Hand-over after the visit to the press and test-rig maker.

They build machines in small series, sell them through dealers, and want to drop hydraulics. They need a servo electric cylinder: a rod pushed and pulled by a servo motor. We should plan for 300 a year. It is a middle-priced product: cheaper than the premium brands, but not disposable.

What it must do:
- Stroke 250 mm, rated thrust 22.9 kN both ways, half as much again briefly, speed 66 mm/s.
- Lift tools of up to 1,500 kg along the rod and hold them with the power off. The machine guides the tool, so there is no side load.
- Last 8,000 running hours of pressing with light tools: full thrust over about a twentieth of the travel and little load otherwise.
- Return to a position within 0.05 mm.
- Survive a run into either end at full speed.

What it must fit:
- Room behind the machine's plate and through it: 680 mm from the rear to the rod's tip, rod in, and 360 x 240 mm across, without mating plugs.
- The plate has a 90 mm centring bore and four M12 bolts on 30 x 148 mm. The face there is 125 x 205 mm, and nothing may stand proud of it except in the bore.
- The tool has an M30 x 2 thread.
- Two people and a hoist fit it: 60 kg at most.
- The cabinet's drive gives three-phase 220 V for 2 kW, and wants two normally closed 24 V end signals.

It works in dusty halls at 0 to 40 °C. Dealers' mechanics must be able to grease it on the machine and change wearing parts with ordinary tools.

Our shop is a machine shop with sheet-metal work. At this volume we can pay for one simple shaping tool, not a set of moulds or dies. Assembly is by two fitters at a bench.

**Design reasoning**

**What the machine asks**

Rated thrust is 22.9 kN and the short peak 34 kN, both ways. The tool weighs 1,500 x 9.81 = 14.7 kN. For life, a twentieth of the travel at full thrust gives a cubic mean of 22.9 x 0.05^(1/3) = 8.4 kN.

**Design decisions**

1. **Fold the drive back beside the cylinder.** In line, the cylinder from its rear seal to the rod's tip (554 mm), gearbox (117), adapter (21) and motor (265) make 957 mm, against 680 allowed. Side by side on a belt housing, the whole is 613 mm high.

2. **A ball screw, 40 x 10.** A 2 kW motor gives 9.55 N m at 2,000 rpm. Through 5:1 and a 10 mm lead that is 9.55 x 2π x 5 / 0.01 = 30.0 kN without losses, and 22.9 kN at 76.5% efficiency. A sliding screw at about 40% would miss the thrust by half. Speed is 2,000 / 5 x 10 / 60 = 66.7 mm/s. At 8.5 kN, rounded up, the 58 kN nut lasts (58 / 8.5)³ = 318 million turns, or 13,200 h at 400 rpm.

3. **Reduce in a planetary gearbox, not in the belt.** A 5:1 belt drive with a 22-tooth small pulley needs a large one of 280 mm, and the room is 240 mm wide. The gearbox takes the 5:1 and the belt runs 1:1. The gearbox is rated at 210 N m; the peak is 9.55 x 5 x 1.5 = 72 N m.

4. **A toothed belt of 8 mm pitch, 40 mm wide.** Two 44-tooth pulleys at 152 mm centres take exactly 82 teeth, 656 mm. Peak pull is 71.6 / 0.056 = 1,280 N, so each span is set to 620 N, about half of it. That pull overhangs the gearbox's first bearing by 66.5 mm. The two carrier bearings stand 67.5 mm apart, on both sides of the planets, so the first carries 1,240 x (1 + 66.5 / 67.5) = 2.5 kN. A gearbox with its output bearings close together would multiply this load, so it is ruled out.

5. **Take the thrust on one rib.** Two 31306 taper roller bearings stand back to back on an 8 mm rib in the rear block. Peak thrust shears the rib at 34,350 / (π x 71.9 x 8) = 19 MPa. A precision locknut preloads the cones. The bearing retainer and its screws carry no working thrust in either direction.

6. **Close the force loop with four outside tie rods.** Screws into the barrel's ends would hang the thrust on threads in a soft extrusion. The rods, 15 mm thick with M12 ends, run from the belt housing's top plate to the front plate and keep the barrel compressed. Each is tightened to 20 kN. With a 60 °C barrel and peak thrust I estimate 34 kN, which is 34,000 / 69.4 = 490 MPa in the 9.4 mm thread relief. That calls for quenched and tempered 42CrMo4.

7. **Spend the one tool on the barrel.** A 6063 extrusion, 110 mm square, brings the switch slots and the stock for two keyways. A round tube would need brackets for the switches. The bore is finished to 95 mm and hard anodised.

8. **Stop the rod turning inside the barrel.** Two bronze keys on the piston run in the keyways, so the rod stays round and a plain wiper seals it. If one key takes all 72 N m, its flank sees 17 MPa. The piston runs on two wear bands and the rod in a 28 mm bronze bushing. An acetal guide steadies the screw's free end inside the rod.

9. **Soft ends.** There are 5 mm of spare travel beyond each end of the stroke, then a 15 mm polyurethane ring that can give 6 mm before metal meets. I estimate 52 kN for the hardest rear stop.

10. **Sink the nuts below the mounting face.** The front plate is 110 x 184 x 32 mm. Its tie-rod nuts lie in 17 mm pockets, so the machine's plate seats flat around the 90 mm boss. The pockets leave only 1 mm of wall at the plate's sides.

11. **No cable moves.** Power, encoder and brake have sockets on the motor. Two magnetic switches sit in the barrel's slots, set 2 mm past the stroke. Their leads run down the slots to a splitter on the rear block, outside the belt housing.

**How 300 a year is made**

- Top plate, rear block, front plate and adapter: milled 6061. The block's bearing seats and barrel spigot are turned in one chucking, so screw and barrel share an axis.
- Barrel: extruded, fine-bored right through, keyways broached from that bore.
- Piston: turned 7075, then milled.
- Push rod: C45 honed tube, turned, ground and hard chromed. Rod end: turned C45, nickel plated.
- Tie rods: turned from ground bar already heat treated.
- Retainer and spacer: turned C45; the spacer is hardened and ground because the shaft seal runs on it.
- Keys: milled bronze. Bushing: turned bronze. Nose guide: turned acetal. Buffers: turned off polyurethane tube.
- Belt cover: 2 mm 5052, laser-cut and folded. Pulley flanges: laser-cut steel.
- Clamp bars: sawn flat bar. Pulley washers: turned steel.
- Bought: braked motor with 17-bit encoder, gearbox, ball screw with machined ends, pulleys, belt, bearings, seals, wear bands, switches and standard parts.

**Order of assembly**

1. Bolt the piston to the nut, fit the nose bearing with its guide, then screw in rod and rod end with threadlocker. 450 N m on the rod end's flats tightens both threads while the piston is held by its empty key pockets. Add keys, magnets and bands.
2. Fit the upper bearing, retainer and buffer in the rear block. Draw the screw through, then add lower bearing, seal, spacer and locknut, and set the preload.
3. Bolt the block to the top plate, slide on the barrel, and screw in the tie rods.
4. Put on the front plate with its bushing, wiper and buffer. Tighten the nuts crosswise.
5. Mount the gearbox on its clamp bars, then the pulleys. Slide the belt on from below, screw on the lower flanges, and tension the belt with the screw in the plate's end.
6. Fit adapter and motor, tighten the input clamp through its side hole, then add switches and cover.

**Service:** with the gearbox slackened, the belt comes off after the cover and the two lower flanges, and the pulleys stay on their shafts. The tool must be propped first, since nothing holds it once the belt is off. Four nipples take grease on the machine; the nut's, behind a screw plug, and the keys' are used with the rod in.

**Check against the brief**

- Stroke 250 mm: met, with 5 mm spare at each end.
- Thrust 22.9 kN, peak 34 kN, speed 66 mm/s: speed met, at 66.7 mm/s; thrust not shown. The sum gives 22.95 kN, but on an estimated efficiency, which is to be measured; below 22.9 / 30.0 = 76.3% the motor must give more torque. At the peak the belt's slack span has no pull left, so each span must be set above 1,280 / 2 = 640 N, the load on the gearbox's bearings worked out again, and tooth jump tested.
- Lift 1,500 kg: met; 14.7 kN is 64% of rated thrust.
- Hold without power: missed. With the drive whole the tool is held: the load asks 14,715 x 0.01 / 2π / 5 = 4.7 N m of a 12 N m brake. The brake sits on the motor, so a broken or removed belt lets the tool down; anyone working under it needs a separate prop. Before release the ball screw must get a brake of its own that closes when the power is off or a sensor on the screw shows that the belt has failed, and that has caught a full load with the belt off. The model still lacks this brake and its sensor. To be worked out are its torque, 14,715 x 0.01 / 2π = 23.4 N m without losses to hold and more to catch; how far the tool drops before it bites; a longer screw end below the pulley; a mount that takes the torque past the belt to the top plate; what switches it; and how it comes off before a belt change.
- 8,000 h: to be tested. Nut and thrust bearings together are estimated at 10,000 h.
- Return within 0.05 mm: to be tested; estimate 0.02 mm.
- Run into an end: to be tested. The rear buffer has little room to bulge: 1.5 mm to the nut's bolt heads and 2 mm to the screw. Squeezed from 15 to 10 mm, its section must swell from 1,499 to 2,248 mm², and these gaps leave 2,062, so it would press on the heads or the turning screw. Before the test it needs a narrower ring, with the stopping force worked out anew.
- Room: met without the screw's own brake, whose fit in the 67 mm of length left is to be checked. 613 mm long; 321 x 212 mm over screw heads and socket caps.
- Mounting face: met, 113 x 184 mm over the grease nipple, with only the centring boss, wiper and rod proud, all inside the bore.
- Interfaces: met, M30 x 2 stud, 90 mm boss, M12 on 30 x 148 mm.
- 60 kg: to be weighed with the screw's own brake; estimate 52 kg without it.
- Supply and end signals: met; the motor is for three-phase 220 V and 2 kW, and the two switches are normally closed at 24 V.
- 0 to 40 °C and dust: to be tested. The housing has small openings at its folded corners, which must be sealed first.
- Greasing and repair: to be tested. The thrust bearings' nipple sits only 4.5 mm above the belt housing, so it needs a slim nozzle.
- One shaping tool: met, the extrusion die.
- 300 a year by two fitters at a bench: not shown; the hours for each cylinder are to be worked out.
- Price: not costed.

Two limits belong in the data sheet. With the full 1,500 kg on over all the travel, life falls to an estimated 2,000 h, and with rated thrust all the way to 500 h. With the rod out, the gap from the lower wear band to the bushing is only 79 mm, so side load must stay on the machine's guides.

design.py (build123d, millimetres) builds the pieces and their assembly, and ends with product, the parts list, where each made piece names the folder of its shop programs. Its other words: bodies: what moves as one, the first standing still; joins: how the copies of a body hold; joints: a tree, each at 0 in the pose drawn; flexible: thin and springy; stops: copies that meet at the end of a range; couples: gears, screws, belts and cables; cables: drawn only; order: each copy with the way it comes from, and how far; show: about six seconds of the product at work; stands: false if it is held, hung or bolted down; mounted: what a wall, door or bench holds; carries: the load of its use; yearly: how many are made in a year; spec: the ratings, loads, sizes and flows of such a product; drives: what moves each axis; tools: tool points with their payload; unit: two parts of one bought reducer or screw. Part 1 of 3:

FILE: design.py
"""Fold-back servo electric cylinder: 110 mm frame, 250 mm stroke, 22.9 kN.

A 2 kW servo motor turns a 5:1 planetary gearbox, a 1:1 toothed belt and a 40 x 10 ball screw, whose keyed nut carries the rod.
The rod runs on the z axis, the drive stands at +x, and its connectors face -y.
"""
import math

from build123d import *


# ---- Travel and ratings
STROKE = 250
SPARE = 5  # beyond each end of the stroke, up to the buffer
LEAD = 10
MOTOR_TORQUE, MOTOR_RPM = 9.55, 2000  # N m, turns a minute
EFFICIENCY = 0.85 * 0.9  # gearbox with screw, and belt
OVERLOAD = 1.5  # the torque limit set in the servo drive
PAYLOAD = 1500  # kg
# The rated thrust is what the motor gives for good; as with any ball screw, the life goes by the cycle's cubic mean thrust.
# Nut (58 kN) and thrust bearings (52.5 kN) together last 10,000 h or 2,400 km at a mean of 8.5 kN, which is the rated thrust
# over a twentieth of the way; 2,000 h with the full payload on all the way, and 500 h with the rated thrust.

# ---- Fits and standard holes
LEAD_IN = 0.8  # chamfer at bores and spigots
PILOT_PLAY, CLOSE_PLAY = 0.1, 0.04  # comes off each spigot, and off the pilots of the rod's two threads
PITCH = {3: 0.5, 4: 0.7, 5: 0.8, 6: 1, 8: 1.25, 10: 1.5, 12: 1.75}
CLEAR = {4: 4.5, 5: 5.5, 6: 6.6, 8: 9}
COUNTERBORE = {4: 8, 6: 11, 8: 14}
REAMED, REAM_ROOM = 0.2, 1  # a reamer's stock, and the drilled depth under it
FINE = 1.5  # pitch of the fine threads
NIPPLE_THREAD, GREASE_WAY = 8, 2.5  # depth of a grease nipple's M6 hole, and the drilling behind it

# ---- Belt housing
HOUSING_L, HOUSING_W, HOUSING_H = 314, 160, 90
HOUSING_X = 85  # its middle, from the rod's axis
DRIVE_X = 152  # the motor's axis
COVER_T, COVER_BEND, COVER_SEAM, COVER_HOLE = 2, 2, 0.5, 7
COVER_PLAY = 0.3  # the walls are free at the corners, and their screws spring them onto the plate
PLATE_L, PLATE_W = HOUSING_L - 2 * (COVER_T + COVER_PLAY), HOUSING_W - 2 * (COVER_T + COVER_PLAY)
PLATE_T = 22
PLATE_Z = HOUSING_H - PLATE_T
COVER_SCREW_Z, COVER_SCREW_X, COVER_SCREW_Y = 79, 90, 40
COVER_THREAD = 12
SLIDE_IN, SLIDE_OUT = 3, 2  # the gearbox's travel for belt tension
SLIDE, SLIDE_X = SLIDE_IN + SLIDE_OUT, DRIVE_X + (SLIDE_OUT - SLIDE_IN) / 2
PILOT_RECESS, SHAFT_WAY = 4.5, 54
BAR_L, BAR_W, BAR_T = 112, 20, 12  # clamp bars under the gearbox
BAR_POCKET_L, BAR_POCKET_W, BAR_POCKET_DEPTH, BAR_POCKET_R = 120, 28, 13, 6
BAR_Z = PLATE_Z + BAR_POCKET_DEPTH - BAR_T
NOTCH_L, NOTCH_W, NOTCH_R = 8, 22, 5.5  # for the tension screw's head
TENSION_X, TENSION_Z = HOUSING_X + PLATE_L / 2 - NOTCH_L, BAR_Z + BAR_T / 2

# ---- Rear block, barrel and front plate
FRAME = 110
BLOCK_H, BLOCK_R = 45, 13
BARREL_Z, BARREL_L, BARREL_R = HOUSING_H + BLOCK_H, 369, 14
BORE = 95  # fine-bored to H8
SPIGOT_D, SPIGOT_H, SEAT_DEPTH = 102, 8, 8.5
FOOT_D = 88  # the block's spigot through the top plate
RING_BORE, RING_CORD, RING_AT = 98, 2, 3.6  # O-ring, and its middle from the barrel's end
RING_GROOVE_D, RING_GROOVE_W = SPIGOT_D - 1.6 * RING_CORD, 2.8  # squeezes it by a fifth
CORNER = 42  # block screws and the barrel's corner ports
PORT_D, DOWEL_D, DOWEL_L, DOWEL_PLAY, DOWEL_ROOM = 8.5, 10, 20, 0.03, 0.5
CLOCK_AT, CLOCK_D, CLOCK_L = (48, -31), 6, 16  # dowel between block and top plate
CREASE = ((24, 0), (32, 3.5), (38, 0))  # along a face from its middle, and depth
CREASE_R = 3
SLOT_X, SLOT_MOUTH, SLOT_W, SLOT_LIP, SLOT_DEPTH, SLOT_R = 14.5, 5.2, 6.5, 1.1, 4.3, 1  # T-slots for cylinder switches
KEYWAY_W, KEYWAY_TO = 12.1, 50.5  # broached; they end inside the O-rings' seats
DIE_R = 0.5
PLUG_THREAD, PLUG_PITCH, BREATHER_Z = 10, 1, 488
FRONT_Z, FRONT_W, FRONT_T, FRONT_R = BARREL_Z + BARREL_L, 184, 32, 8
BOSS_D, BOSS_H = 90, 5  # centres the cylinder in its machine
MOUNT_X, MOUNT_Y, MOUNT_THREAD = 15, 74, 20  # four M12
TIE_D, TIE_X, TIE_Y = 15, 41, 63
TIE_THREAD, TIE_FOOT, TIE_TIP, TIE_RELIEF_D, TIE_RELIEF = 12, 20, 21, 9.4, 3.5
TIE_FLATS, TIE_FLATS_L = 13, 9
TIE_L = FRONT_Z + FRONT_T - 1 - HOUSING_H  # above the top plate
TIE_HOLE, NUT_POCKET_D, NUT_POCKET_DEPTH = 15.5, 26, 17
BUSH_D, BUSH_L, BUSH_PRESS = 70, 28, 0.08
BUSH_BORE = 63.1  # as turned: pressing closes it by 0.06, and the rod's chrome takes 0.05
BUSH_GROOVE_D, BUSH_FEED_D, BUSH_GROOVE_W = 65, 68.5, 4  # grease grooves, inside and outside
ROD_WAY, WIPER_D, WIPER_H, WIPER_LIP = 65, 75, 7, 10
# The buffers are polyurethane of 95 Shore A (60 MPa). The rear one stops the drive's 37 J and the sinking payload in 5 mm, with 52 kN;
# the front one stops a run-in at full speed and rated thrust in 5.5 mm. Either bears the peak thrust with less than 4 mm.
FRONT_BUFFER = (88, 73, 15)  # outside, bore, thickness
REAR_BUFFER = (62, 44, 15)
CRUSH = 6  # so far at least a buffer gives before any metal meets
BUFFER_GRIP, BUFFER_SEAT = 0.6, 3  # interference and depth of a buffer's seat
WELL_D = 94  # room in each spigot for the buffer to bulge, and for the nut's flange

# ---- Screw and its bearings
SCREW_D, SCREW_L, SCREW_WAY = 40, 372, 42
BALL_D, BALL_PCD, TRACK_D, TRACK_START = 6.35, 41.4, 6.5, 6
CIRCUITS, BALLS, NUT_BORE, NUT_WIPER = 5, 18, 42, 4  # balls in each circuit
SHOULDER_Z, CONE_GRIP = 118, 0.015  # the cones' seat is m5
THRUST = (30, 72, 20.75)  # 31306 taper roller bearing: bore, outside, width
CUP_W, CUP_BORE, CUP_ANGLE, CONE_W, ROLLERS, ROLLER_L, ROLLER_ANGLE = 14, 51.8, 28.8, 19, 14, 12.5, 4.3
CUP_SEAT = THRUST[1] - 0.06  # tight enough for aluminium that gets warm
RIB_D, RIB_T = 60, 8  # the two cups stand back to back on this rib of the block, which takes the thrust both ways
RIB_Z = SHOULDER_Z - THRUST[2] - RIB_T
THRUST_Z = RIB_Z - THRUST[2]
RIB_FEED = 5.2  # the grease way's height over the rib's underside
RETAINER_Z, RETAINER_T, RETAINER_PCD, RETAINER_SCREW, RETAINER_SINK = SHOULDER_Z + 1, 9, 82, 4, 4.4
SEAL, SEAL_Z = (40, 80, 7), THRUST_Z - 9.5
FOOT_H = HOUSING_H - SEAL_Z
SPACER_L, SPACER_PLAY = 10, 0.04
LOCKNUT_D, LOCKNUT_H = 45, 12
NOSE = (17, 35, 10)  # 6003
NOSE_STEP_D, NOSE_STEP, NOSE_L = 22, 3, 15
NOSE_Z = SHOULDER_Z + SCREW_L + NOSE_STEP
GUIDE_PLAY, GUIDE_LIP_D, GUIDE_LIP = 0.4, 31, 3
BARB_D, BARB_L, BARB_PLAY = 34.2, 2, 0.1  # the guide snaps over its bearing
NUT_D, NUT_L, NUT_FLANGE_D, NUT_FLANGE_T, NUT_FLATS, NUT_PCD = 63, 73, 93, 14, 70, 78  # end returns; eight-hole flange, with its M6 oil hole in a flat
NUT_ANGLES = (15, 45, 135, 165, 195, 225, 315, 345)

# ---- Piston and rod
PISTON_D, PISTON_L, PISTON_PLAY, NUT_ROOM = 94, 72, 0.05, 60
PISTON_NECK_D, PISTON_TOP = 68, PISTON_L + FRONT_BUFFER[2] - CRUSH  # its neck goes inside the front buffer
PISTON_Z = FRONT_Z - FRONT_BUFFER[2] - SPARE - STROKE - PISTON_L
NUT_Z = PISTON_Z - NUT_FLANGE_T
NUT_THREAD = 19
AIR_D, AIR_Y = 7, -39.5  # lets the barrel's air past the piston
BAND_D, BAND_W, BAND_GROOVE_W, BAND_AT = BORE - 2 * 1.5, 9.7, 10, (3, 59)  # the grooves of a 9.7 x 1.5 band
BAND_PLAY = 0.08  # the strip's minus tolerance
KEY_W, KEY_L, KEY_SEAT, KEY_TOP, KEY_PITCH, KEY_PLAY, KEY_SINK = 12, 44, 41, 50.2, 20, 0.06, 5.6
FEED_D, FEED_W, FEED_AT = 91, 3, 55.5  # groove that leads grease from the barrel's nipple round to both keyways
MAGNET_D, MAGNET_T, MAGNET_SEAT, MAGNET_AT, MAGNET_PLAY = 10, 4, 38.5, 44, 0.1
ROD_D, ROD_PLAY = 63, 0.1
ROD_Z, ROD_L = PISTON_Z + PISTON_TOP, 306
ROD_BORE, ROD_THREAD, ROD_SPIGOT, ROD_RELIEF_D, RELIEF = 46, 56, 21, 53.7, 2.5
ROD_PILOT_D, END_PILOT_D, PILOT_L, PILOT_ROOM, PILOT_LEAD = 57, 49, 4, 0.5, 0.5  # a plain pilot centres each of the rod's threads
VENT_D, VENT_AT = 3, 3.5  # lets air into the rod as the screw leaves it; it stops short of the bushing
END_Z, COLLAR_H, COLLAR_FLATS, FLATS_H, FLATS_TURN = ROD_Z + ROD_L, 18, 55, 16, 55
END_THREAD, END_PITCH, END_SPIGOT, END_TAPPED, END_RELIEF = 48, 2, 26, 30, 4
STUD_D, STUD_L = 30, 46  # M30 x 2
STUD_WASHER, STUD_NUT = (31, 50, 4), (46, 15)

# ---- Belt drive: HTD 8M
BELT_PITCH, BELT_W, PULLEY_TEETH = 8, 40, 44
BELT_BACK, BELT_LAND = 1.55, 0.69  # outside and inside the pitch line
BELT_TOOTH = ((2.9, 0), (2.37, 1.56), (1.77, 2.61), (0.96, 3.17))  # half a tooth: along the belt, depth
BELT_TEETH = PULLEY_TEETH + round(2 * DRIVE_X / BELT_PITCH)
PITCH_R = PULLEY_TEETH * BELT_PITCH / (2 * math.pi)
PULLEY_Z, PULLEY_H, PULLEY_FLANGE_D, PULLEY_FLANGE_T = 12, 48, 120, 2
PULLEY_BORE, PULLEY_HUB_D, PULLEY_RIM_D, PULLEY_WEB = 25, 50, 92, 20
SCREW_HUB, DRIVE_HUB = (12, 45), (22, 60)  # from and to, in z; the screw's locknut lies inside its pulley
FLANGE_PILOT_D, FLANGE_PLAY, FLANGE_PCD, FLANGE_SCREW, FLANGE_THREAD = 74, 0.3, 88, 5, 10  # the lower flanges unscrew, and the belt slides off
PULLER_PCD = 62  # two M8 holes for a puller
DRIVE_KEY, DRIVE_KEY_SUNK, SHAFT_SHORT = (8, 7, 28), 4, 1  # DIN 6885; each shaft ends this far inside its hub
END_WASHER_D, END_WASHER_T, SUNK_HEAD_D = 36, 7, 17.9  # countersunk for ISO 10642 M8

# ---- Gearbox, from its mounting face
GEARBOX_W, GEARBOX_FOOT, GEARBOX_CHAMFER = 120, 11, 9
GEARBOX_BODY, GEARBOX_COVER, GEARBOX_H = 69, 86, 117
GEARBOX_FLAT, GEARBOX_RELIEF_R, NECK_D = 67, 11, 100
PILOT_D, GEARBOX_PILOT_H, GEARBOX_PCD = 110, 4, 130
GEARBOX_BOLT = GEARBOX_PCD / 2 * math.sin(math.radians(45))
MODULE, SUN, PLANET, BACKLASH = 1.25, 18, 27, 0.15
ANNULUS = SUN + 2 * PLANET
RATIO, PLANET_R = 1 + ANNULUS / SUN, MODULE * (SUN + PLANET) / 2
GEAR_Z, GEAR_W, PLANET_PIN_D, CARRIER_D, CARRIER_T = 46, 22, 12, 84, 6
NEEDLE_D, NEEDLE_L, NEEDLES = 2, 19.8, 21  # a full ring of needle rollers in each planet
OUTPUT_BEARING, OUTPUT_BEARING_Z, OUTPUT_SEAL = (35, 72, 17), 4, (35, 52, 7)  # 6207
CARRIER_BEARING, CARRIER_BEARING_Z = (60, 78, 10), GEAR_Z + GEAR_W + CARRIER_T + 1  # 61812, beyond the planets, against the overhung belt's pull
INPUT_BEARING, INPUT_BEARING_Z = (40, 68, 15), 88  # 6008
CLAMP_D, CLAMP_H, CLAMP_JAW, SUN_NECK_D = 54, 14, 7, 26
NECK_BORE, NECK_PCD = 70, 82

# ---- Adapter flange
ADAPTER_Z, ADAPTER_T = HOUSING_H + GEARBOX_H, 21
ADAPTER_SPIGOT, ADAPTER_BORE, ADAPTER_RECESS, ADAPTER_SINK = 3, 60, 6, 6.5
ACCESS_X, ACCESS_Z, ACCESS_D = 19, 5, 8
LOBE_R, LOBE_L, LOBE_BLEND = 13, 14, 5
STOPPER_D, STOPPER_DEPTH, STOPPER_HEAD = 16, 10, 20

# ---- Servo motor, from its flange face
MOTOR_Z, MOTOR_W, MOTOR_R, MOTOR_FLANGE = ADAPTER_Z + ADAPTER_T, 130, 6, 15
MOTOR_PCD, MOTOR_PILOT_H, MOTOR_SHAFT_D, MOTOR_SHAFT_L = 145, 5, 22, 57
MOTOR_BOLT = MOTOR_PCD / 2 * math.sin(math.radians(45))
MOTOR_FLAT, MOTOR_NOTCH_R = 87, 8
RIB_AT, RIB_W, RIB_DEPTH = (26, 32, 38), 3, 2.5
SHIELD_Z, BRAKE_CASE_Z, REAR_PLATE_Z, CAP_Z = 138, 145, 200, 213
CAP_D, CAP_H, CAP_EDGE, CAP_FOOT, CAP_WALL, CAP_BORE, CAP_SCALLOP = 112, 52, 6, 7, 4, 88, 8
CAP_SCREW_X, CAP_SCREW_Y = 32, 46
CAP_RIBS, CAP_RIB_STEP, CAP_RIB_H = 9, 8, 34
BOX_W, POWER_Y, POWER_Z, SIGNAL_Y, SIGNAL_Z, BRAKE_SOCKET_Z = 42, 95, 114, 63, 238, 178
RECEPTACLE_D, RECEPTACLE_L, RECEPTACLE_FLANGE, RECEPTACLE_T, RECEPTACLE_SCREWS, RECEPTACLE_TAIL = 30, 20, 40, 3, 33, 24
DUST_CAP_D, DUST_CAP_RIM, DUST_CAP_L = 36, 40, 25
RATING_PLATE, RATING_PLATE_Z = (33, 54), 56
WIRING_PLATE, WIRING_PLATE_Z = (42, 32), 153
STATOR_D, STATOR_BORE, STACK_Z, STACK_L, SLOTS, POLES = 116, 66, 40, 72, 12, 10
COIL_BORE, COIL_D, END_TURN, SLOT_OPENING = 72, 104, 14, 3
ROTOR_D, ROTOR_CORE_D, ROTOR_SHAFT_D = 64.4, 56, 30
FRONT_BEARING, FRONT_BEARING_Z, MOTOR_SEAL = (25, 52, 15), 4, (25, 40, 7)  # 6205
REAR_BEARING, REAR_BEARING_Z = (20, 47, 14), 140  # 6204
BRAKE_D, BRAKE_Z, BRAKE_LEAF, BRAKE_DISC_D, BRAKE_GAP = 100, 158, 5, 80, 0.15
BRAKE_COIL = (52, 78, 18)
ENCODER_D, ENCODER_SHAFT_D, DISC_Z, BOARD_Z = 56, 9, 230, 236

# ---- Limit switches
SWITCH_L, SWITCH_W, SWITCH_CABLE = 30, 5, 3
SWITCH_REACH, OVERRUN = 20, 2  # it opens this far before the magnet comes level, and is set to do so this far past the stroke
MAGNET_Z = PISTON_Z + MAGNET_AT
SPLITTER, SPLITTER_Z, SPLITTER_SCREW_X, SPLITTER_THREAD = (60, 16, 20), 112, 24, 11  # the two switches' socket, on the back of the block
PLUG_D, PLUG_IN, PLUG_OUT = 8, 6.5, 24  # M8 x 1
STRIP_Z, STRIP_L = 175, 280  # keeps the upper switch's lead in its slot

UP = (Align.CENTER, Align.CENTER, Align.MIN)
DOWN = (Align.CENTER, Align.CENTER, Align.MAX)
CUT = Mode.SUBTRACT


def four(x, y, about=0):
    """Four places, mirrored about x = about and y = 0."""
    return [(about + x, y), (about - x, y), (about - x, -y), (about + x, -y)]


def polar(r, angle):
    return r * math.cos(math.radians(angle)), r * math.sin(math.radians(angle))


def bolt_circle(pcd, count, start=0):
    return [polar(pcd / 2, start + 360 * k / count) for k in range(count)]


def facing(point, way):
    """A place whose z axis points the given way."""
    return Location(Plane(origin=point, x_dir=(1, 0, 0) if way[0] == 0 else (0, 1, 0), z_dir=way))


def chamfered(rows):
    """Rows of (diameter, z) or (diameter, z, chamfer) as corner points (radius, z)."""
    corners, points = [Vector(row[0] / 2, row[1]) for row in rows], []
    for k, row in enumerate(rows):
        here = corners[k]
        if len(row) == 2:
            points.append(here)
        else:
            points += [here + (other - here).normalized() * row[2] for other in (corners[k - 1], corners[(k + 1) % len(rows)])]
    return [(p.X, p.Y) for p in points]


def half_section(*rows):
    """The sketch that a turned shape is revolved from."""
    with BuildSketch(Plane.XZ) as section:
        with BuildLine():
            Polyline(*chamfered(rows), close=True)
        make_face()
    return section.sketch


def ring_section(bore, outside, z0, z1):
    return half_section((bore, z0), (outside, z0), (outside, z1), (bore, z1))


def mouth(d, z, inward):
    """The two rows of a bore's lead-in, from its face inward."""
    return [(d + 2 * LEAD_IN, z), (d, z + inward * LEAD_IN)]


def drilled_depth(size, thread):
    return thread + 3 * PITCH[size]


def tapped_hole(size, thread):
    """A blind tapped hole at each current location."""
    Cylinder(size / 2, thread, align=DOWN, mode=CUT)
    Cylinder(round(size - PITCH[size], 1) / 2, drilled_depth(size, thread), align=DOWN, mode=CUT)


def dowel_hole(d, depth):
    """A blind reamed hole, with the drill's way under it."""
    Cylinder(d / 2, depth, align=DOWN, mode=CUT)
    Cylinder(round(d - REAMED, 1) / 2, depth + REAM_ROOM, align=DOWN, mode=CUT)


def plain_hole(d, depth):
    Cylinder(d / 2, depth, align=DOWN, mode=CUT)


def grease_hole(depth):
    """A nipple's tapped hole and the way behind it, at each current location."""
    tapped_hole(6, NIPPLE_THREAD)
    plain_hole(GREASE_WAY, depth)


def cover_screws(length, width, z):
    """Where each of the eight cover screws passes a box of this size, and the way its head faces."""
    sides = [((HOUSING_X + a * COVER_SCREW_X, b * width / 2, z), (0, b, 0)) for b in (-1, 1) for a in (-1, 1)]
    return sides + [((HOUSING_X + a * length / 2, b * COVER_SCREW_Y, z), (a, 0, 0)) for a in (-1, 1) for b in (-1, 1)]


TIE_RODS = four(TIE_X, TIE_Y)
BLOCK_SCREWS = four(CORNER, CORNER)
RETAINER_SCREWS = bolt_circle(RETAINER_PCD, 4, 45)
NUT_SCREWS = [polar(NUT_PCD / 2, angle) for angle in NUT_ANGLES]
NECK_SCREWS = bolt_circle(NECK_PCD, 4)
MOTOR_SCREWS = four(MOTOR_BOLT, MOTOR_BOLT)
CAP_SCREWS = four(CAP_SCREW_X, CAP_SCREW_Y)
FLANGE_SCREWS = bolt_circle(FLANGE_PCD, 4, 45)
PULLER_HOLES = bolt_circle(PULLER_PCD, 2, 90)
SPLITTER_SCREWS = [(side * SPLITTER_SCREW_X, FRAME / 2, SPLITTER_Z) for side in (-1, 1)]
BLOCK_THREAD, RETAINER_THREAD = 19, 9


# ================================================================ Belt housing
def make_top_plate():
    with BuildPart() as plate:
        with BuildSketch():
            with Locations((HOUSING_X, 0)):
                Rectangle(PLATE_L, PLATE_W)
        extrude(amount=PLATE_T)
        revolve(half_section((0, PLATE_T), *mouth(FOOT_D, PLATE_T, -1), (FOOT_D, 0), (0, 0)), Axis.Z, mode=CUT)
        with BuildSketch(Plane.XY.offset(PLATE_T)):  # the gearbox's pilot slides here
            with Locations((SLIDE_X, 0)):
                SlotCenterToCenter(SLIDE, PILOT_D + 2 * PILOT_PLAY)
        extrude(amount=-PILOT_RECESS, mode=CUT)
        with BuildSketch():  # slots for its shaft and its screws
            with Locations((SLIDE_X, 0)):
                SlotCenterToCenter(SLIDE, SHAFT_WAY)
            with Locations(*four(GEARBOX_BOLT, GEARBOX_BOLT, SLIDE_X)):
                SlotCenterToCenter(SLIDE, CLEAR[8])
        extrude(amount=PLATE_T, mode=CUT)
        with BuildSketch():  # pockets for the clamp bars and the tension screw's head
            with Locations((SLIDE_X - GEARBOX_BOLT, 0), (SLIDE_X + GEARBOX_BOLT, 0)):
                RectangleRounded(BAR_POCKET_W, BAR_POCKET_L, BAR_POCKET_R)
            with Locations((TENSION_X + 2 * NOTCH_L, 0)):
                RectangleRounded(4 * NOTCH_L, NOTCH_W, NOTCH_R)
        extrude(amount=BAR_POCKET_DEPTH, mode=CUT)
        with Locations(facing((TENSION_X, 0, TENSION_Z - PLATE_Z), (1, 0, 0))):
            plain_hole(CLEAR[6], TENSION_X - SLIDE_X - GEARBOX_BOLT)
        with Locations(*[facing((x, y, 0), (0, 0, -1)) for x, y in BLOCK_SCREWS]):
            CounterBoreHole(CLEAR[8] / 2, COUNTERBORE[8] / 2, CLEAR[8])
        with Locations(*TIE_RODS):
            Hole(TIE_THREAD / 2)
        with Locations((*CLOCK_AT, PLATE_T)):
            dowel_hole(CLOCK_D, CLOCK_L / 2)
        with Locations(*[facing(*screw) for screw in cover_screws(PLATE_L, PLATE_W, COVER_SCREW_Z - PLATE_Z)]):
            tapped_hole(6, COVER_THREAD)
    return plate.part


def make_belt_cover():
    """A tray of four folds; the long sides lap over the edges of the ends."""
    bend = COVER_BEND + COVER_T
    with BuildPart() as cover:
        for plane, across, along in ((Plane.XZ, HOUSING_L, HOUSING_W), (Plane.YZ, HOUSING_W, HOUSING_L)):
            with BuildSketch(plane):
                with Locations((0, HOUSING_H)):
                    RectangleRounded(across, 2 * HOUSING_H, bend)
                    RectangleRounded(across - 2 * COVER_T, 2 * (HOUSING_H - COVER_T), COVER_BEND, mode=CUT)
                    Rectangle(across, HOUSING_H, align=(Align.CENTER, Align.MIN), mode=CUT)
            extrude(amount=along / 2 - bend, both=True)
        with BuildSketch(Plane.XY.offset(bend)):
            with GridLocations(0, HOUSING_W - COVER_T, 1, 2):
                Rectangle(HOUSING_L, COVER_T)
            with GridLocations(HOUSING_L - COVER_T, 0, 2, 1):
                Rectangle(COVER_T, HOUSING_W - 2 * (COVER_T + COVER_SEAM))
        extrude(amount=HOUSING_H - bend)
        with Locations(*[Pos(-HOUSING_X, 0, 0) * facing(*screw) for screw in cover_screws(HOUSING_L, HOUSING_W, COVER_SCREW_Z)]):
            plain_hole(COVER_HOLE, COVER_T)
    return cover.part


def make_clamp_bar():
    with BuildPart() as bar:
        Box(BAR_W, BAR_L, BAR_T, align=UP)
        with GridLocations(0, 2 * GEARBOX_BOLT, 1, 2):
            Hole(8 / 2)
        with Locations(facing((BAR_W / 2, 0, BAR_T / 2), (1, 0, 0))):  # for the tension screw
            Hole(6 / 2)
    return bar.part


# ================================================================ Cylinder
def spigot_rows(face, way):
    """The barrel's spigot with its O-ring groove, from the face that the barrel stands on."""
    d, near, far = SPIGOT_D - PILOT_PLAY, RING_AT - RING_GROOVE_W / 2, RING_AT + RING_GROOVE_W / 2
    return [(d, face), (d, face + way * near), (RING_GROOVE_D, face + way * near), (RING_GROOVE_D, face + way * far), (d, face + way * far), (d, face + way * SPIGOT_H, LEAD_IN)]


BLOCK_TOP = BLOCK_H + SPIGOT_H
WELL_FLOOR, RIB_FOOT, SEAL_FLOOR = (z - HOUSING_H for z in (RETAINER_Z, RIB_Z, SEAL_Z + SEAL[2]))
BEARING_NIPPLE = ((0, FRAME / 2, RIB_FOOT + RIB_FEED), (0, 1, 0))  # feeds the room between the two bearings


def make_rear_block():
    foot, rib_top = FOOT_D - PILOT_PLAY, RIB_FOOT + RIB_T
    with BuildPart() as block:
        with BuildSketch():
            RectangleRounded(FRAME, FRAME, BLOCK_R)
        extrude(amount=BLOCK_H)
        revolve(half_section((0, BLOCK_H), *spigot_rows(BLOCK_H, 1), (0, BLOCK_TOP)), Axis.Z)
        revolve(half_section((0, 0), (foot, 0), (foot, -FOOT_H, LEAD_IN), (0, -FOOT_H)), Axis.Z)
        revolve(half_section((0, -FOOT_H), *mouth(SEAL[1], -FOOT_H, 1), (SEAL[1], SEAL_FLOOR), (CUP_SEAT, SEAL_FLOOR, LEAD_IN), (CUP_SEAT, RIB_FOOT),
                             (RIB_D, RIB_FOOT), (RIB_D, rib_top), (CUP_SEAT, rib_top), (CUP_SEAT, WELL_FLOOR, LEAD_IN), (WELL_D, WELL_FLOOR),
                             *mouth(WELL_D, BLOCK_TOP, -1)[::-1], (0, BLOCK_TOP)), Axis.Z, mode=CUT)
        with Locations(*[facing((x, y, 0), (0, 0, -1)) for x, y in BLOCK_SCREWS]):
            tapped_hole(8, BLOCK_THREAD)
        with Locations(*[(x, y, WELL_FLOOR) for x, y in RETAINER_SCREWS]):
            tapped_hole(RETAINER_SCREW, RETAINER_THREAD)
        with Locations(facing(*BEARING_NIPPLE)):
            grease_hole(FRAME / 2)
        with Locations(*[facing((x, y, z - HOUSING_H), (0, 1, 0)) for x, y, z in SPLITTER_SCREWS]):
            tapped_hole(4, SPLITTER_THREAD)
        with Locations(facing((*CLOCK_AT, 0), (0, 0, -1))):
            dowel_hole(CLOCK_D + DOWEL_PLAY, CLOCK_L / 2 + DOWEL_ROOM)
        with Locations((CORNER, CORNER, BLOCK_H)):
            dowel_hole(DOWEL_D, DOWEL_L / 2)
    return block.part


def barrel_section(stock=0):
    """The extrusion: two creases on each face, switch slots on two, corner ports, and two keyways in the bore; stock is what bore and keyways leave for cutting."""
    half = FRAME / 2
    side = [(-along, half - depth) for along, depth in CREASE[::-1]] + [(along, half - depth) for along, depth in CREASE] + [(half, half)]
    with BuildSketch() as section:
        Polygon(*[Vector(x, y).rotate(Axis.Z, turn) for turn in (0, 90, 180, 270) for x, y in side[::-1]], align=None)
        fillet([v for v in section.vertices() if min(abs(v.X), abs(v.Y)) < half - 1], CREASE_R)
        fillet([v for v in section.vertices() if min(abs(v.X), abs(v.Y)) > half - 1], BARREL_R)
        with Locations(*four(SLOT_X, half - (SLOT_LIP + SLOT_DEPTH) / 2)):
            RectangleRounded(SLOT_W, SLOT_DEPTH - SLOT_LIP, SLOT_R, mode=CUT)
        with Locations(*four(SLOT_X, half)):
            Rectangle(SLOT_MOUTH, SLOT_DEPTH, mode=CUT)
        Circle(BORE / 2 - stock, mode=CUT)
        RectangleRounded(2 * (KEYWAY_TO - stock), KEYWAY_W - 2 * stock, DIE_R, mode=CUT)
        with Locations(*BLOCK_SCREWS):
            Circle(PORT_D / 2, mode=CUT)
    return section.sketch


GREASE_Z = NUT_Z + NUT_FLANGE_T / 2
PORTS = [((0, FRAME / 2, z - BARREL_Z), (0, 1, 0)) for z in (GREASE_Z, BREATHER_Z)]  # grease port and breather
KEY_NIPPLE = ((0, FRAME / 2, PISTON_Z + FEED_AT - BARREL_Z), (0, 1, 0))  # faces the piston's grease groove when the rod is in


def seat_rows(end, way):
    """The seat for a spigot in the barrel's end, with lead-ins for O-ring and wear bands."""
    floor = end + way * SEAT_DEPTH
    return [*mouth(SPIGOT_D, end, way), (SPIGOT_D, floor), (BORE + 2 * LEAD_IN, floor), (BORE - 2 * LEAD_IN, floor + 2 * way * LEAD_IN)]


def make_barrel():
    with BuildPart() as barrel:
        extrude(barrel_section(), amount=BARREL_L)
        for end, way in ((0, 1), (BARREL_L, -1)):
            revolve(half_section((0, end), *seat_rows(end, way), (0, seat_rows(end, way)[-1][1])), Axis.Z, mode=CUT)
            with Locations(facing((CORNER, CORNER, end), (0, 0, -way))):
                dowel_hole(DOWEL_D + DOWEL_PLAY, DOWEL_L / 2 + DOWEL_ROOM)
        with Locations(*[facing(*port) for port in PORTS]):
            plain_hole(PLUG_THREAD, FRAME / 4)
        with Locations(facing(*KEY_NIPPLE)):
            plain_hole(6, FRAME / 4)
    return barrel.part


FRONT_TOP = FRONT_T + BOSS_H
BUSH_NIPPLE = ((FRAME / 2, 0, BUSH_L / 2), (1, 0, 0))


def make_front_plate():
    with BuildPart() as plate:
        with BuildSketch():
            RectangleRounded(FRAME, FRONT_W, FRONT_R)
        extrude(amount=FRONT_T)
        revolve(half_section((0, 0), *spigot_rows(0, -1), (0, -SPIGOT_H)), Axis.Z)
        revolve(half_section((0, FRONT_T), (BOSS_D - PILOT_PLAY, FRONT_T), (BOSS_D - PILOT_PLAY, FRONT_TOP, LEAD_IN), (0, FRONT_TOP)), Axis.Z)
        seat = FRONT_BUFFER[0] - BUFFER_GRIP
        revolve(half_section((0, -SPIGOT_H), (WELL_D, -SPIGOT_H), (WELL_D, -BUFFER_SEAT), (seat, -BUFFER_SEAT, LEAD_IN), (seat, 0), (BUSH_D, 0, LEAD_IN), (BUSH_D, BUSH_L), (ROD_WAY, BUSH_L),
                             (ROD_WAY, FRONT_TOP - WIPER_H), (WIPER_D, FRONT_TOP - WIPER_H), *mouth(WIPER_D, FRONT_TOP, -1)[::-1], (0, FRONT_TOP)), Axis.Z, mode=CUT)
        with Locations(*[(x, y, FRONT_T) for x, y in TIE_RODS]):
            CounterBoreHole(TIE_HOLE / 2, NUT_POCKET_D / 2, NUT_POCKET_DEPTH)
        with Locations(*[(x, y, FRONT_T) for x, y in four(MOUNT_X, MOUNT_Y)]):
            tapped_hole(12, MOUNT_THREAD)
        with Locations(facing((CORNER, CORNER, 0), (0, 0, -1))):
            dowel_hole(DOWEL_D, DOWEL_L / 2)
        with Locations(facing(*BUSH_NIPPLE)):
            grease_hole(FRAME / 2)
    return plate.part


TIE_SHANK = TIE_L - TIE_TIP


def make_tie_rod():
    """Of bar that is bought quenched and tempered (42CrMo4 +QT), since a warm barrel adds to its preload."""
    with BuildPart() as rod:
        revolve(half_section((0, -TIE_FOOT), (TIE_THREAD, -TIE_FOOT, 1.2), (TIE_THREAD, -TIE_RELIEF), (TIE_RELIEF_D, -TIE_RELIEF), (TIE_RELIEF_D, 0), (TIE_D, 0),
                             (TIE_D, TIE_SHANK, LEAD_IN), (TIE_THREAD, TIE_SHANK), (TIE_THREAD, TIE_L, 1.2), (0, TIE_L)), Axis.Z)
        with Locations(*[(side * (TIE_FLATS + TIE_D) / 2, 0, TIE_SHANK) for side in (-1, 1)]):  # spanner flats, inside the front plate
            Box(TIE_D, TIE_D, TIE_FLATS_L, align=DOWN, mode=CUT)
    return rod.part


def make_rod_bushing():
    outside, groove = BUSH_D + BUSH_PRESS, (BUSH_L - BUSH_GROOVE_W) / 2
    with BuildPart() as bush:
        revolve(half_section((BUSH_BORE, 0, LEAD_IN), (outside, 0, LEAD_IN), (outside, BUSH_L, LEAD_IN), (BUSH_BORE, BUSH_L, LEAD_IN)), Axis.Z)
        revolve(ring_section(ROD_D - 1, BUSH_GROOVE_D, groove, groove + BUSH_GROOVE_W), Axis.Z, mode=CUT)  # holds grease
        revolve(ring_section(BUSH_FEED_D, BUSH_D + 1, groove, groove + BUSH_GROOVE_W), Axis.Z, mode=CUT)  # takes it from the nipple, however the bushing is turned
        with Locations(facing((BUSH_D / 2, 0, BUSH_L / 2), (1, 0, 0))):
            plain_hole(GREASE_WAY, BUSH_D)
    return bush.part


def flat_ring(outside, bore, thickness):
    with BuildPart() as ring:
        with BuildSketch():
            Circle(outside / 2)
            Circle(bore / 2, mode=CUT)
        extrude(amount=thickness)
    return ring.part


def make_front_buffer():
    return flat_ring(*FRONT_BUFFER)


def make_rear_buffer():
    return flat_ring(*REAR_BUFFER)


def make_bearing_retainer():
    """It closes the upper bearing in and carries the rear buffer, which is stretched over its collar; the thrust doesn't pass through it."""
    outside, collar, top = WELL_D - PILOT_PLAY, REAR_BUFFER[1] + BUFFER_GRIP, RETAINER_T + BUFFER_SEAT
    with BuildPart() as retainer:
        revolve(half_section((SCREW_WAY, 0), (outside, 0, LEAD_IN), (outside, RETAINER_T, 0.5), (collar, RETAINER_T), (collar, top, 0.5), (SCREW_WAY, top)), Axis.Z)
        with Locations(*[(x, y, RETAINER_T) for x, y in RETAINER_SCREWS]):
            CounterBoreHole(CLEAR[RETAINER_SCREW] / 2, COUNTERBORE[RETAINER_SCREW] / 2, RETAINER_SINK)
    return retainer.part


def make_spacer():
    bore = THRUST[0] + SPACER_PLAY
    with BuildPart() as spacer:
        revolve(half_section((bore, 0, 0.5), (SEAL[0], 0, LEAD_IN), (SEAL[0], SPACER_L, LEAD_IN), (bore, SPACER_L, 0.5)), Axis.Z)
    return spacer.part


def make_nose_guide():
    """A lip on one side of the bearing and a barb on the other keep it on, however warm it gets."""
    outside, seat, top = ROD_BORE - GUIDE_PLAY, NOSE[1], NOSE[2] + GUIDE_LIP
    with BuildPart() as guide:
        revolve(half_section((BARB_D, -BARB_L, LEAD_IN), (outside, -BARB_L, LEAD_IN), (outside, top, LEAD_IN), (GUIDE_LIP_D, top), (GUIDE_LIP_D, NOSE[2]), (seat, NOSE[2]),
                             (seat, -BARB_PLAY), (BARB_D, -BARB_PLAY)), Axis.Z)
    return guide.part


def make_pulley_washer():
    with BuildPart() as washer:
        revolve(half_section((SUNK_HEAD_D, 0), (END_WASHER_D, 0, 0.5), (END_WASHER_D, END_WASHER_T, 0.5), (CLEAR[8], END_WASHER_T), (CLEAR[8], (SUNK_HEAD_D - CLEAR[8]) / 2)), Axis.Z)
    return washer.part


def make_pulley_flange():
    with BuildPart() as flange:
        with BuildSketch():
            Circle(PULLEY_FLANGE_D / 2)
            Circle((FLANGE_PILOT_D + FLANGE_PLAY) / 2, mode=CUT)
            with Locations(*FLANGE_SCREWS):
                Circle(CLEAR[FLANGE_SCREW] / 2, mode=CUT)
        extrude(amount=PULLEY_FLANGE_T)
    return flange.part


# ================================================================ Piston and rod
KEY_SCREWS = [((side * KEY_SEAT, 0, (PISTON_L + step * KEY_PITCH) / 2), (side, 0, 0)) for side in (1, -1) for step in (-1, 1)]


def pilot_seat_rows(pilot, size, face):
    """The mouth of a thread that opens upward: a lead-in, the pilot's seat, and a cone down to the thread."""
    floor = face - PILOT_L - PILOT_ROOM
    return [(pilot, face, PILOT_LEAD), (pilot, floor), (size, floor - (pilot - size) / 2)]


def make_piston():
    bore = NUT_D + PISTON_PLAY
    with BuildPart() as piston:
        revolve(half_section((bore, 0, LEAD_IN), (PISTON_D, 0, LEAD_IN), (PISTON_D, PISTON_L, LEAD_IN), (PISTON_NECK_D, PISTON_L), (PISTON_NECK_D, PISTON_TOP, LEAD_IN),
                             *pilot_seat_rows(ROD_PILOT_D, ROD_THREAD, PISTON_TOP), (ROD_THREAD, NUT_ROOM), (bore, NUT_ROOM)), Axis.Z)
        for z in BAND_AT:
            revolve(ring_section(BAND_D, PISTON_D + 1, z, z + BAND_GROOVE_W), Axis.Z, mode=CUT)
        revolve(ring_section(FEED_D, PISTON_D + 1, FEED_AT - FEED_W / 2, FEED_AT + FEED_W / 2), Axis.Z, mode=CUT)
        with Locations(*[facing((x, y, 0), (0, 0, -1)) for x, y in NUT_SCREWS]):
            tapped_hole(8, NUT_THREAD)
        with BuildSketch(*[Plane(facing((side * KEY_SEAT, 0, PISTON_L / 2), (side, 0, 0))) for side in (1, -1)]):
            SlotOverall(KEY_L, KEY_W, rotation=90)
        extrude(amount=KEY_W, mode=CUT)
        with Locations(*[facing(*screw) for screw in KEY_SCREWS]):
            plain_hole(4, KEY_SEAT / 2)
        with Locations(*[facing((side * SLOT_X, MAGNET_SEAT, MAGNET_AT), (0, -1, 0)) for side in (-1, 1)]):
            plain_hole(MAGNET_D + MAGNET_PLAY, MAGNET_D)
        with Locations((0, AIR_Y, PISTON_L)):
            plain_hole(AIR_D, PISTON_L)
    return piston.part


KEY_T = KEY_TOP - KEY_SEAT


def make_guide_key():
    with BuildPart() as key:
        with BuildSketch():
            SlotOverall(KEY_L - KEY_PLAY, KEY_W - KEY_PLAY)
        extrude(amount=KEY_T)
        chamfer(key.faces().sort_by(Axis.Z)[-1].edges(), 0.3)
        with Locations((-KEY_PITCH / 2, 0, KEY_T), (KEY_PITCH / 2, 0, KEY_T)):
            CounterBoreHole(CLEAR[4] / 2, COUNTERBORE[4] / 2, KEY_SINK)
    return key.part


def make_push_rod():
    outside, pilot, relief = ROD_D - ROD_PLAY, ROD_PILOT_D - CLOSE_PLAY, -PILOT_L - RELIEF
    with BuildPart() as rod:
        revolve(half_section((ROD_BORE, -ROD_SPIGOT, LEAD_IN), (ROD_THREAD, -ROD_SPIGOT, 1.2), (ROD_THREAD, relief), (ROD_RELIEF_D, relief), (ROD_RELIEF_D, -PILOT_L),
                             (pilot, -PILOT_L, PILOT_LEAD), (pilot, 0), (outside, 0), (outside, ROD_L, LEAD_IN), *pilot_seat_rows(END_PILOT_D, END_THREAD, ROD_L),
                             (END_THREAD, ROD_L - END_TAPPED), (ROD_BORE, ROD_L - END_TAPPED)), Axis.Z)
        with Locations(facing((0, ROD_D / 2, VENT_AT), (0, 1, 0))):
            plain_hole(VENT_D, ROD_D / 2)
    return rod.part


def make_rod_end():
    outside, pilot, relief, top = ROD_D - ROD_PLAY, END_PILOT_D - CLOSE_PLAY, -PILOT_L - END_RELIEF, COLLAR_H + STUD_L
    spigot_neck, stud_neck = END_THREAD - 1.5 * END_PITCH, STUD_D - 1.5 * END_PITCH
    with BuildPart() as end:
        revolve(half_section((0, -END_SPIGOT), (END_THREAD, -END_SPIGOT, 1.5), (END_THREAD, relief), (spigot_neck, relief), (spigot_neck, -PILOT_L),
                             (pilot, -PILOT_L, PILOT_LEAD), (pilot, 0), (outside, 0), (outside, COLLAR_H, LEAD_IN),
                             (stud_neck, COLLAR_H), (stud_neck, COLLAR_H + END_RELIEF), (STUD_D, COLLAR_H + END_RELIEF), (STUD_D, top, 2), (0, top)), Axis.Z)
        with Locations(*[(side * (COLLAR_FLATS + ROD_D) / 2, 0, COLLAR_H) for side in (-1, 1)]):
            Box(ROD_D, ROD_D, FLATS_H, align=DOWN, mode=CUT)
    return end.part


# ================================================================ Adapter between gearbox and motor
def lobe_section():
    """The swelling under the adapter that takes the plug, blended into the flange."""
    with BuildSketch(Plane.XZ.offset(MOTOR_W / 2 - LOBE_L)) as section:
        with Locations((ACCESS_X, ACCESS_Z)):
            Circle(LOBE_R)
        with Locations((ACCESS_X, 0)):
            Rectangle(4 * LOBE_R, ADAPTER_T, align=(Align.CENTER, Align.MIN))
        fillet([v for v in section.vertices() if abs(v.X - ACCESS_X) < LOBE_R], LOBE_BLEND)
    return section.sketch


def make_adapter_flange():
    spigot, floor = NECK_BORE - PILOT_PLAY, ADAPTER_T - ADAPTER_RECESS
    with BuildPart() as flange:
        with BuildSketch():
            RectangleRounded(MOTOR_W, MOTOR_W, MOTOR_R)
        extrude(amount=ADAPTER_T)
        extrude(lobe_section(), amount=LOBE_L)
        revolve(half_section((0, 0), (spigot, 0), (spigot, -ADAPTER_SPIGOT, LEAD_IN), (0, -ADAPTER_SPIGOT)), Axis.Z)
        revolve(half_section((0, ADAPTER_T), *mouth(PILOT_D, ADAPTER_T, -1), (PILOT_D, floor), (0, floor)), Axis.Z, mode=CUT)  # pilot of a 130 mm servo flange
        Hole(ADAPTER_BORE / 2)
        with Locations(*MOTOR_SCREWS):
            Hole(8 / 2)
        with Locations(*[(x, y, floor) for x, y in NECK_SCREWS]):
            CounterBoreHole(CLEAR[6] / 2, COUNTERBORE[6] / 2, ADAPTER_SINK)
        with Locations(facing((ACCESS_X, -MOTOR_W / 2, ACCESS_Z), (0, -1, 0))):  # the key's way to the input clamp
            plain_hole(STOPPER_D, STOPPER_DEPTH)
            plain_hole(ACCESS_D, MOTOR_W / 2)
    return flange.part


# ================================================================ Standard parts
def make_cap_screw(size, length):
    head, key = {4: (7, 3), 6: (10, 5), 8: (13, 6)}[size]
    with BuildPart() as screw:
        revolve(half_section((0, -length), (size, -length, 0.6), (size, 0), (head, 0), (head, size, size / 12), (0, size)), Axis.Z)
        with BuildSketch(Plane.XY.offset(size)):
            RegularPolygon(key / 2, 6, major_radius=False)
        extrude(amount=-0.55 * size, mode=CUT)
    return screw.part


def make_button_screw(size, length, head, height, key, cross=False):
    with BuildPart() as screw:
        with BuildSketch(Plane.XZ):
            with BuildLine():
                Polyline((0.2 * head, height), (0, height), (0, -length), (0.4 * size, -length), (size / 2, 0.1 * size - length), (size / 2, 0), (head / 2, 0), (head / 2, 0.15 * height))
                RadiusArc((head / 2, 0.15 * height), (0.2 * head, height), -0.5 * head)
            make_face()
        revolve(axis=Axis.Z)
        with BuildSketch(Plane.XY.offset(height)):
            if cross:
                Rectangle(key, key / 4)
                Rectangle(key / 4, key)
            else:
                RegularPolygon(key / 2, 6, major_radius=False)
        extrude(amount=-0.6 * height, mode=CUT)
    return screw.part


def make_sunk_screw():
    """ISO 10642 M8 x 25."""
    size, length, head, key = 8, 25, SUNK_HEAD_D, 5
    with BuildPart() as screw:
        revolve(half_section((0, -length), (size, -length, 0.8), (size, (size - head) / 2), (head, 0), (0, 0)), Axis.Z)
        with BuildSketch():
            RegularPolygon(key / 2, 6, major_radius=False)
        extrude(amount=-3.5, mode=CUT)
    return screw.part


def make_nut(size, flats, height):
    edge = 0.06 * flats
    with BuildPart() as nut:
        with BuildSketch():
            RegularPolygon(flats / 2, 6, major_radius=False)
        extrude(amount=height)
        revolve(half_section((size, 0), (0.98 * flats, 0), (1.18 * flats, edge), (1.18 * flats, height - edge), (0.98 * flats, height), (size, height)), Axis.Z, mode=Mode.INTERSECT)
    return nut.part


def make_dowel(d, length):
    with BuildPart() as pin:
        Cylinder(d / 2, length, align=UP)
        chamfer(pin.edges().filter_by(GeomType.CIRCLE), d / 10)
    return pin.part


def make_magnet():
    with BuildPart() as magnet:
        Cylinder(MAGNET_D / 2, MAGNET_T, align=UP)
    return magnet.part


def make_o_ring():
    with BuildPart() as ring:
        Torus((RING_BORE + RING_CORD) / 2, RING_CORD / 2)
    return ring.part


def make_parallel_key():
    width, height, length = DRIVE_KEY
    with BuildPart() as key:
        with BuildSketch():
            SlotOverall(length, width)
        extrude(amount=height)
        chamfer([edge for face in key.faces().filter_by(Axis.Z) for edge in face.edges()], 0.3)
    return key.part


def make_circlip():
    groove, band, lug, gap = 16.2, 2.3, 3.8, 3.3  # DIN 471, 17 x 1
    with BuildPart() as ring:
        with BuildSketch():
            with Locations((0, 0.2 * band)):
                Circle(groove / 2 + 0.8 * band)
            Rectangle(3 * gap, groove / 2 + lug, align=(Align.CENTER, Align.MAX))
            Circle(groove / 2 + lug, mode=Mode.INTERSECT)
            Circle(groove / 2, mode=CUT)
            Rectangle(gap, groove, align=(Align.CENTER, Align.MAX), mode=CUT)
        extrude(amount=1)
    return ring.part


def make_shaft_seal(shaft, outside, width):
    """Its air side lies on z = 0."""
    with BuildPart() as seal:
        revolve(half_section((shaft + 3, 0), (outside, 0, 0.6), (outside, width, 0.6), (outside - 4, width), (outside - 4, 2), (shaft + 5, 2), (shaft + 5, width - 0.5),
                             (shaft + 3, width - 0.5), (shaft, width - 2), (shaft + 3, 2)), Axis.Z)
    return seal.part


def make_wiper():
    with BuildPart() as wiper:
        revolve(half_section((ROD_D + 4, 0), (WIPER_D, 0, 0.5), (WIPER_D, WIPER_H), (ROD_D + 6, WIPER_H), (ROD_D + 1.5, WIPER_LIP), (ROD_D - ROD_PLAY, WIPER_LIP),
                             (ROD_D - ROD_PLAY, WIPER_LIP - 1), (ROD_D + 4, WIPER_H - 3)), Axis.Z)
    return wiper.part


def make_wear_band():
    with BuildPart() as band:
        with BuildSketch():
            Circle((BORE - BAND_PLAY) / 2)
            Circle(BAND_D / 2, mode=CUT)
            Rectangle(2, BORE, align=(Align.CENTER, Align.MAX), mode=CUT)  # its joint
        extrude(amount=BAND_W)
    return band.part


def ball_track(bore, outside):
    """Radius of the ball circle and of a ball."""
    return (bore + outside) / 4, 0.145 * (outside - bore)


def make_outer_ring(bore, outside, width):
    track, ball = ball_track(bore, outside)
    with BuildPart() as ring:
        revolve(half_section((2 * track + 1.2 * ball, 0), (outside, 0, 0.6), (outside, width, 0.6), (2 * track + 1.2 * ball, width)), Axis.Z)
        with Locations((0, 0, width / 2)):
            Torus(track, ball + 0.03, mode=CUT)
    return ring.part


def make_inner_ring(bore, outside, width):
    """With its balls."""
    track, ball = ball_track(bore, outside)
    with BuildPart() as ring:
        revolve(half_section((bore, 0, 0.6), (2 * track - 1.2 * ball, 0), (2 * track - 1.2 * ball, width), (bore, width, 0.6)), Axis.Z)
        with Locations((0, 0, width / 2)):
            with PolarLocations(track, int(2.3 * track / ball), 5):
                Sphere(ball)
    return ring.part


def make_cup():
    """The outer ring of a taper roller bearing; its back lies on z = 0."""
    wide = CUP_BORE + 2 * CUP_W * math.tan(math.radians(CUP_ANGLE))
    with BuildPart() as cup:
        revolve(half_section((CUP_BORE, 0), (THRUST[1], 0, 1.5), (THRUST[1], CUP_W, 0.5), (wide, CUP_W)), Axis.Z)
    return cup.part


def make_cone():
    """The inner ring with its rollers, as it stands in its cup; the raceways and the rollers' axes meet in one apex."""
    bore, _, back = THRUST
    apex, lean = -CUP_BORE / 2 / math.tan(math.radians(CUP_ANGLE)), CUP_ANGLE - ROLLER_ANGLE
    middle = (CUP_W / 2 - apex) / math.cos(math.radians(CUP_ANGLE)) / math.cos(math.radians(ROLLER_ANGLE))
    low, high = 4.5, 17.5  # the raceway, between its two ribs
    small, large = (2 * (z - apex) * math.tan(math.radians(lean - ROLLER_ANGLE)) + 0.2 for z in (low, high))
    ends = [(middle + side * ROLLER_L / 2) * math.tan(math.radians(ROLLER_ANGLE)) - 0.03 for side in (-1, 1)]
    with BuildPart() as cone:
        revolve(half_section((bore, back - CONE_W, 0.5), (small + 2, back - CONE_W), (small + 2, low), (small, low), (large, high), (large + 7, high), (large + 7, back), (bore, back, 1.5)), Axis.Z)
        with Locations(*[Rot(0, 0, 360 * k / ROLLERS + 5) * Pos(0, 0, apex) * Rot(0, lean, 0) * Pos(0, 0, middle) for k in range(ROLLERS)]):
            Cone(*ends, ROLLER_L)
    return cone.part

def make_locknut():
    with BuildPart() as nut:
        revolve(half_section((THRUST[0], 0), (LOCKNUT_D, 0, 0.5), (LOCKNUT_D, LOCKNUT_H, 2), (THRUST[0], LOCKNUT_H)), Axis.Z)
        with PolarLocations(LOCKNUT_D / 2, 4):  # slots for a hook spanner
            Box(4, 5, LOCKNUT_H, align=UP, mode=CUT)
        with Locations(*[Rot(0, 0, turn) * facing((LOCKNUT_D / 2, 0, LOCKNUT_H / 2), (1, 0, 0)) for turn in (45, 135, 225)]):  # sockets of its locking screws
            plain_hole(3, 2.5)
    return nut.part


def key_height(hub):
    return (hub[0] + SHAFT_SHORT + hub[1]) / 2


def pulley_seat(hub, zero):
    """Cuts the keyway and the M8 end hole for this hub, in a shaft whose origin stands at this height."""
    width, _, length = DRIVE_KEY
    with BuildSketch(Plane.YZ.offset(PULLEY_BORE / 2 - DRIVE_KEY_SUNK)) as keyway:
        with Locations((0, key_height(hub) - zero)):
            SlotOverall(length, width, rotation=90)
    extrude(keyway.sketch, amount=width, mode=CUT)
    with Locations(facing((0, 0, hub[0] + SHAFT_SHORT - zero), (0, 0, -1))):
        tapped_hole(8, BLOCK_THREAD)


JOURNAL_L = SHOULDER_Z - SCREW_HUB[1]
SCREW_END, CARRIER_END = SCREW_HUB[0] + SHAFT_SHORT - SHOULDER_Z, DRIVE_HUB[0] + SHAFT_SHORT - HOUSING_H


def make_ball_screw():
    """Bought with its nut and with both ends machined."""
    end, nose, seat = SCREW_END, NOSE_Z - SHOULDER_Z, THRUST[0] + CONE_GRIP
    with BuildPart() as track:  # one right-hand turn
        with BuildLine():
            Helix(LEAD, LEAD, BALL_PCD / 2)
        with BuildSketch(Plane.XZ):
            with Locations((BALL_PCD / 2, 0)):
                Circle(TRACK_D / 2)
        sweep(is_frenet=True)
    with BuildPart() as screw:
        revolve(half_section((0, end), (PULLEY_BORE, end, LEAD_IN), (PULLEY_BORE, -JOURNAL_L), (THRUST[0], -JOURNAL_L, 0.5),
                             (THRUST[0], THRUST_Z - SHOULDER_Z), (seat, THRUST_Z - SHOULDER_Z + 1), (seat, 0), (SCREW_D, 0, 0.5), (SCREW_D, SCREW_L, 2),
                             (NOSE_STEP_D, SCREW_L), (NOSE_STEP_D, nose), (NOSE[0], nose), (NOSE[0], nose + NOSE_L, LEAD_IN), (0, nose + NOSE_L)), Axis.Z)
        revolve(ring_section(16.2, NOSE_STEP_D, nose + NOSE[2], nose + NOSE[2] + 1.1), Axis.Z, mode=CUT)  # DIN 471 groove
        with Locations(*[(0, 0, z) for z in range(TRACK_START, SCREW_L + LEAD // 2, LEAD)]):
            add(track.part, mode=CUT)
        pulley_seat(SCREW_HUB, SHOULDER_Z)
    return screw.part


def make_ball_nut():
    """With its balls, which lie in the screw's track, and a wiper at each end."""
    first = 2 * LEAD - (NUT_Z - SHOULDER_Z - TRACK_START) % LEAD
    with BuildPart() as nut:
        with BuildSketch():
            Circle(NUT_FLANGE_D / 2)
            Rectangle(NUT_FLANGE_D, NUT_FLATS, mode=Mode.INTERSECT)
            with Locations(*NUT_SCREWS):
                Circle(CLEAR[8] / 2, mode=CUT)
        extrude(amount=NUT_FLANGE_T)
        revolve(half_section((0, NUT_FLANGE_T), (NUT_D, NUT_FLANGE_T), (NUT_D, NUT_L, LEAD_IN), (0, NUT_L)), Axis.Z)
        Hole((SCREW_D + PILOT_PLAY) / 2)
        revolve(ring_section(0, NUT_BORE, NUT_WIPER, NUT_L - NUT_WIPER), Axis.Z, mode=CUT)
        with Locations(*[Rot(0, 0, 360 * k / BALLS) * Pos(BALL_PCD / 2, 0, first + LEAD * k / BALLS) for k in range(CIRCUITS * BALLS)]):
            Sphere(BALL_D / 2)
        with Locations(facing((0, NUT_FLATS / 2, NUT_FLANGE_T / 2), (0, 1, 0))):  # oil hole
            plain_hole(6, 8)
            plain_hole(3, NUT_FLATS / 2)
    return nut.part


def make_grease_nipple():
    """Funnel type, for a pointed nozzle; the nut's is reached through the barrel's port."""
    with BuildPart() as nipple:
        with BuildSketch():
            RegularPolygon(3.5, 6, major_radius=False)
        extrude(amount=3)
        revolve(half_section((0, -6), (6, -6, 0.6), (6, 0), (0, 0)), Axis.Z)
        revolve(half_section((0, 1), (2, 1), (6, 3), (0, 3)), Axis.Z, mode=CUT)
        Hole(2 / 2)
    return nipple.part


def make_screw_plug():
    with BuildPart() as plug:
        revolve(half_section((0, -8), (PLUG_THREAD, -8, 0.7), (PLUG_THREAD, -1.5), (8.4, -1.5), (8.4, 0), (14, 0), (14, 3, 0.5), (0, 3)), Axis.Z)
        with BuildSketch(Plane.XY.offset(3)):
            RegularPolygon(2.5, 6, major_radius=False)
        extrude(amount=-5, mode=CUT)
    return plug.part


def make_breather():
    with BuildPart() as breather:
        with BuildSketch():
            RegularPolygon(6.5, 6, major_radius=False)
        extrude(amount=4)
        revolve(half_section((0, -5), (PLUG_THREAD, -5, 0.6), (PLUG_THREAD, 4), (11, 4), (11, 7, 1.5), (0, 7)), Axis.Z)
        with Locations((0, 0, 3)):
            plain_hole(6, 8)
    return breather.part


def make_stopper():
    core, rib = STOPPER_D - 1.5, STOPPER_D + 0.08  # its ribs as squeezed
    ribs = [row for z in (-8, -5.5, -3) for row in ((core, z), (rib, z + 1), (rib, z + 1.6), (core, z + 1.6))]
    with BuildPart() as plug:
        revolve(half_section((0, 0), (STOPPER_D - 4, 0), (STOPPER_D - 4, -8), *ribs, (core, 0), (STOPPER_HEAD, 0), (STOPPER_HEAD, 2, 1), (0, 2)), Axis.Z)
    return plug.part


M8_PINS = bolt_circle(3.4, 3, 30)


def make_switch_socket():
    """A moulded splitter: two M8 sockets on top, one M12 plug behind, all A-coded to IEC 61076-2. It lies against y = 0."""
    width, depth, height = SPLITTER
    with BuildPart() as socket:
        with BuildSketch(Plane.XZ):
            RectangleRounded(width, height, 3)
            with GridLocations(2 * SPLITTER_SCREW_X, 0, 2, 1):
                Circle(CLEAR[4] / 2, mode=CUT)
        extrude(amount=-depth)
        with Locations(*[(side * SLOT_X, depth / 2, height / 2) for side in (-1, 1)]):
            plain_hole(PLUG_D, PLUG_IN + 1)
            with Locations((0, 0, -PLUG_IN - 1)):
                Cylinder(2.7, PLUG_IN, align=UP)
            with Locations(*M8_PINS):
                plain_hole(1.1, PLUG_IN)
        with Locations(facing((0, depth, 0), (0, 1, 0))):
            Cylinder(12 / 2, 12, align=UP)
            with Locations((0, 0, 2)):
                Cylinder(8.4 / 2, 10, align=UP, mode=CUT)
                with PolarLocations(2.5, 4, 45):
                    Cylinder(0.5, 7, align=UP)
                with Locations((0, 4.2)):  # key of the coding
                    Box(1.2, 1.6, 9, align=UP)
    return socket.part


def make_switch_plug():
    """Moulded onto the switch's lead; its knurled ring bears on z = 0."""
    with BuildPart() as plug:
        revolve(half_section((5.6, -PLUG_IN), (PLUG_D, -PLUG_IN, 0.5), (PLUG_D, 0), (10, 0), (10, 6, 0.3), (9, 6), (9, 17), (5, PLUG_OUT), (0, PLUG_OUT), (0, -0.5), (5.6, -0.5)), Axis.Z)
        with Locations(*[(x, y, -0.5) for x, y in M8_PINS]):
            Cylinder(0.5, PLUG_IN - 1.5, align=DOWN)
    return plug.part
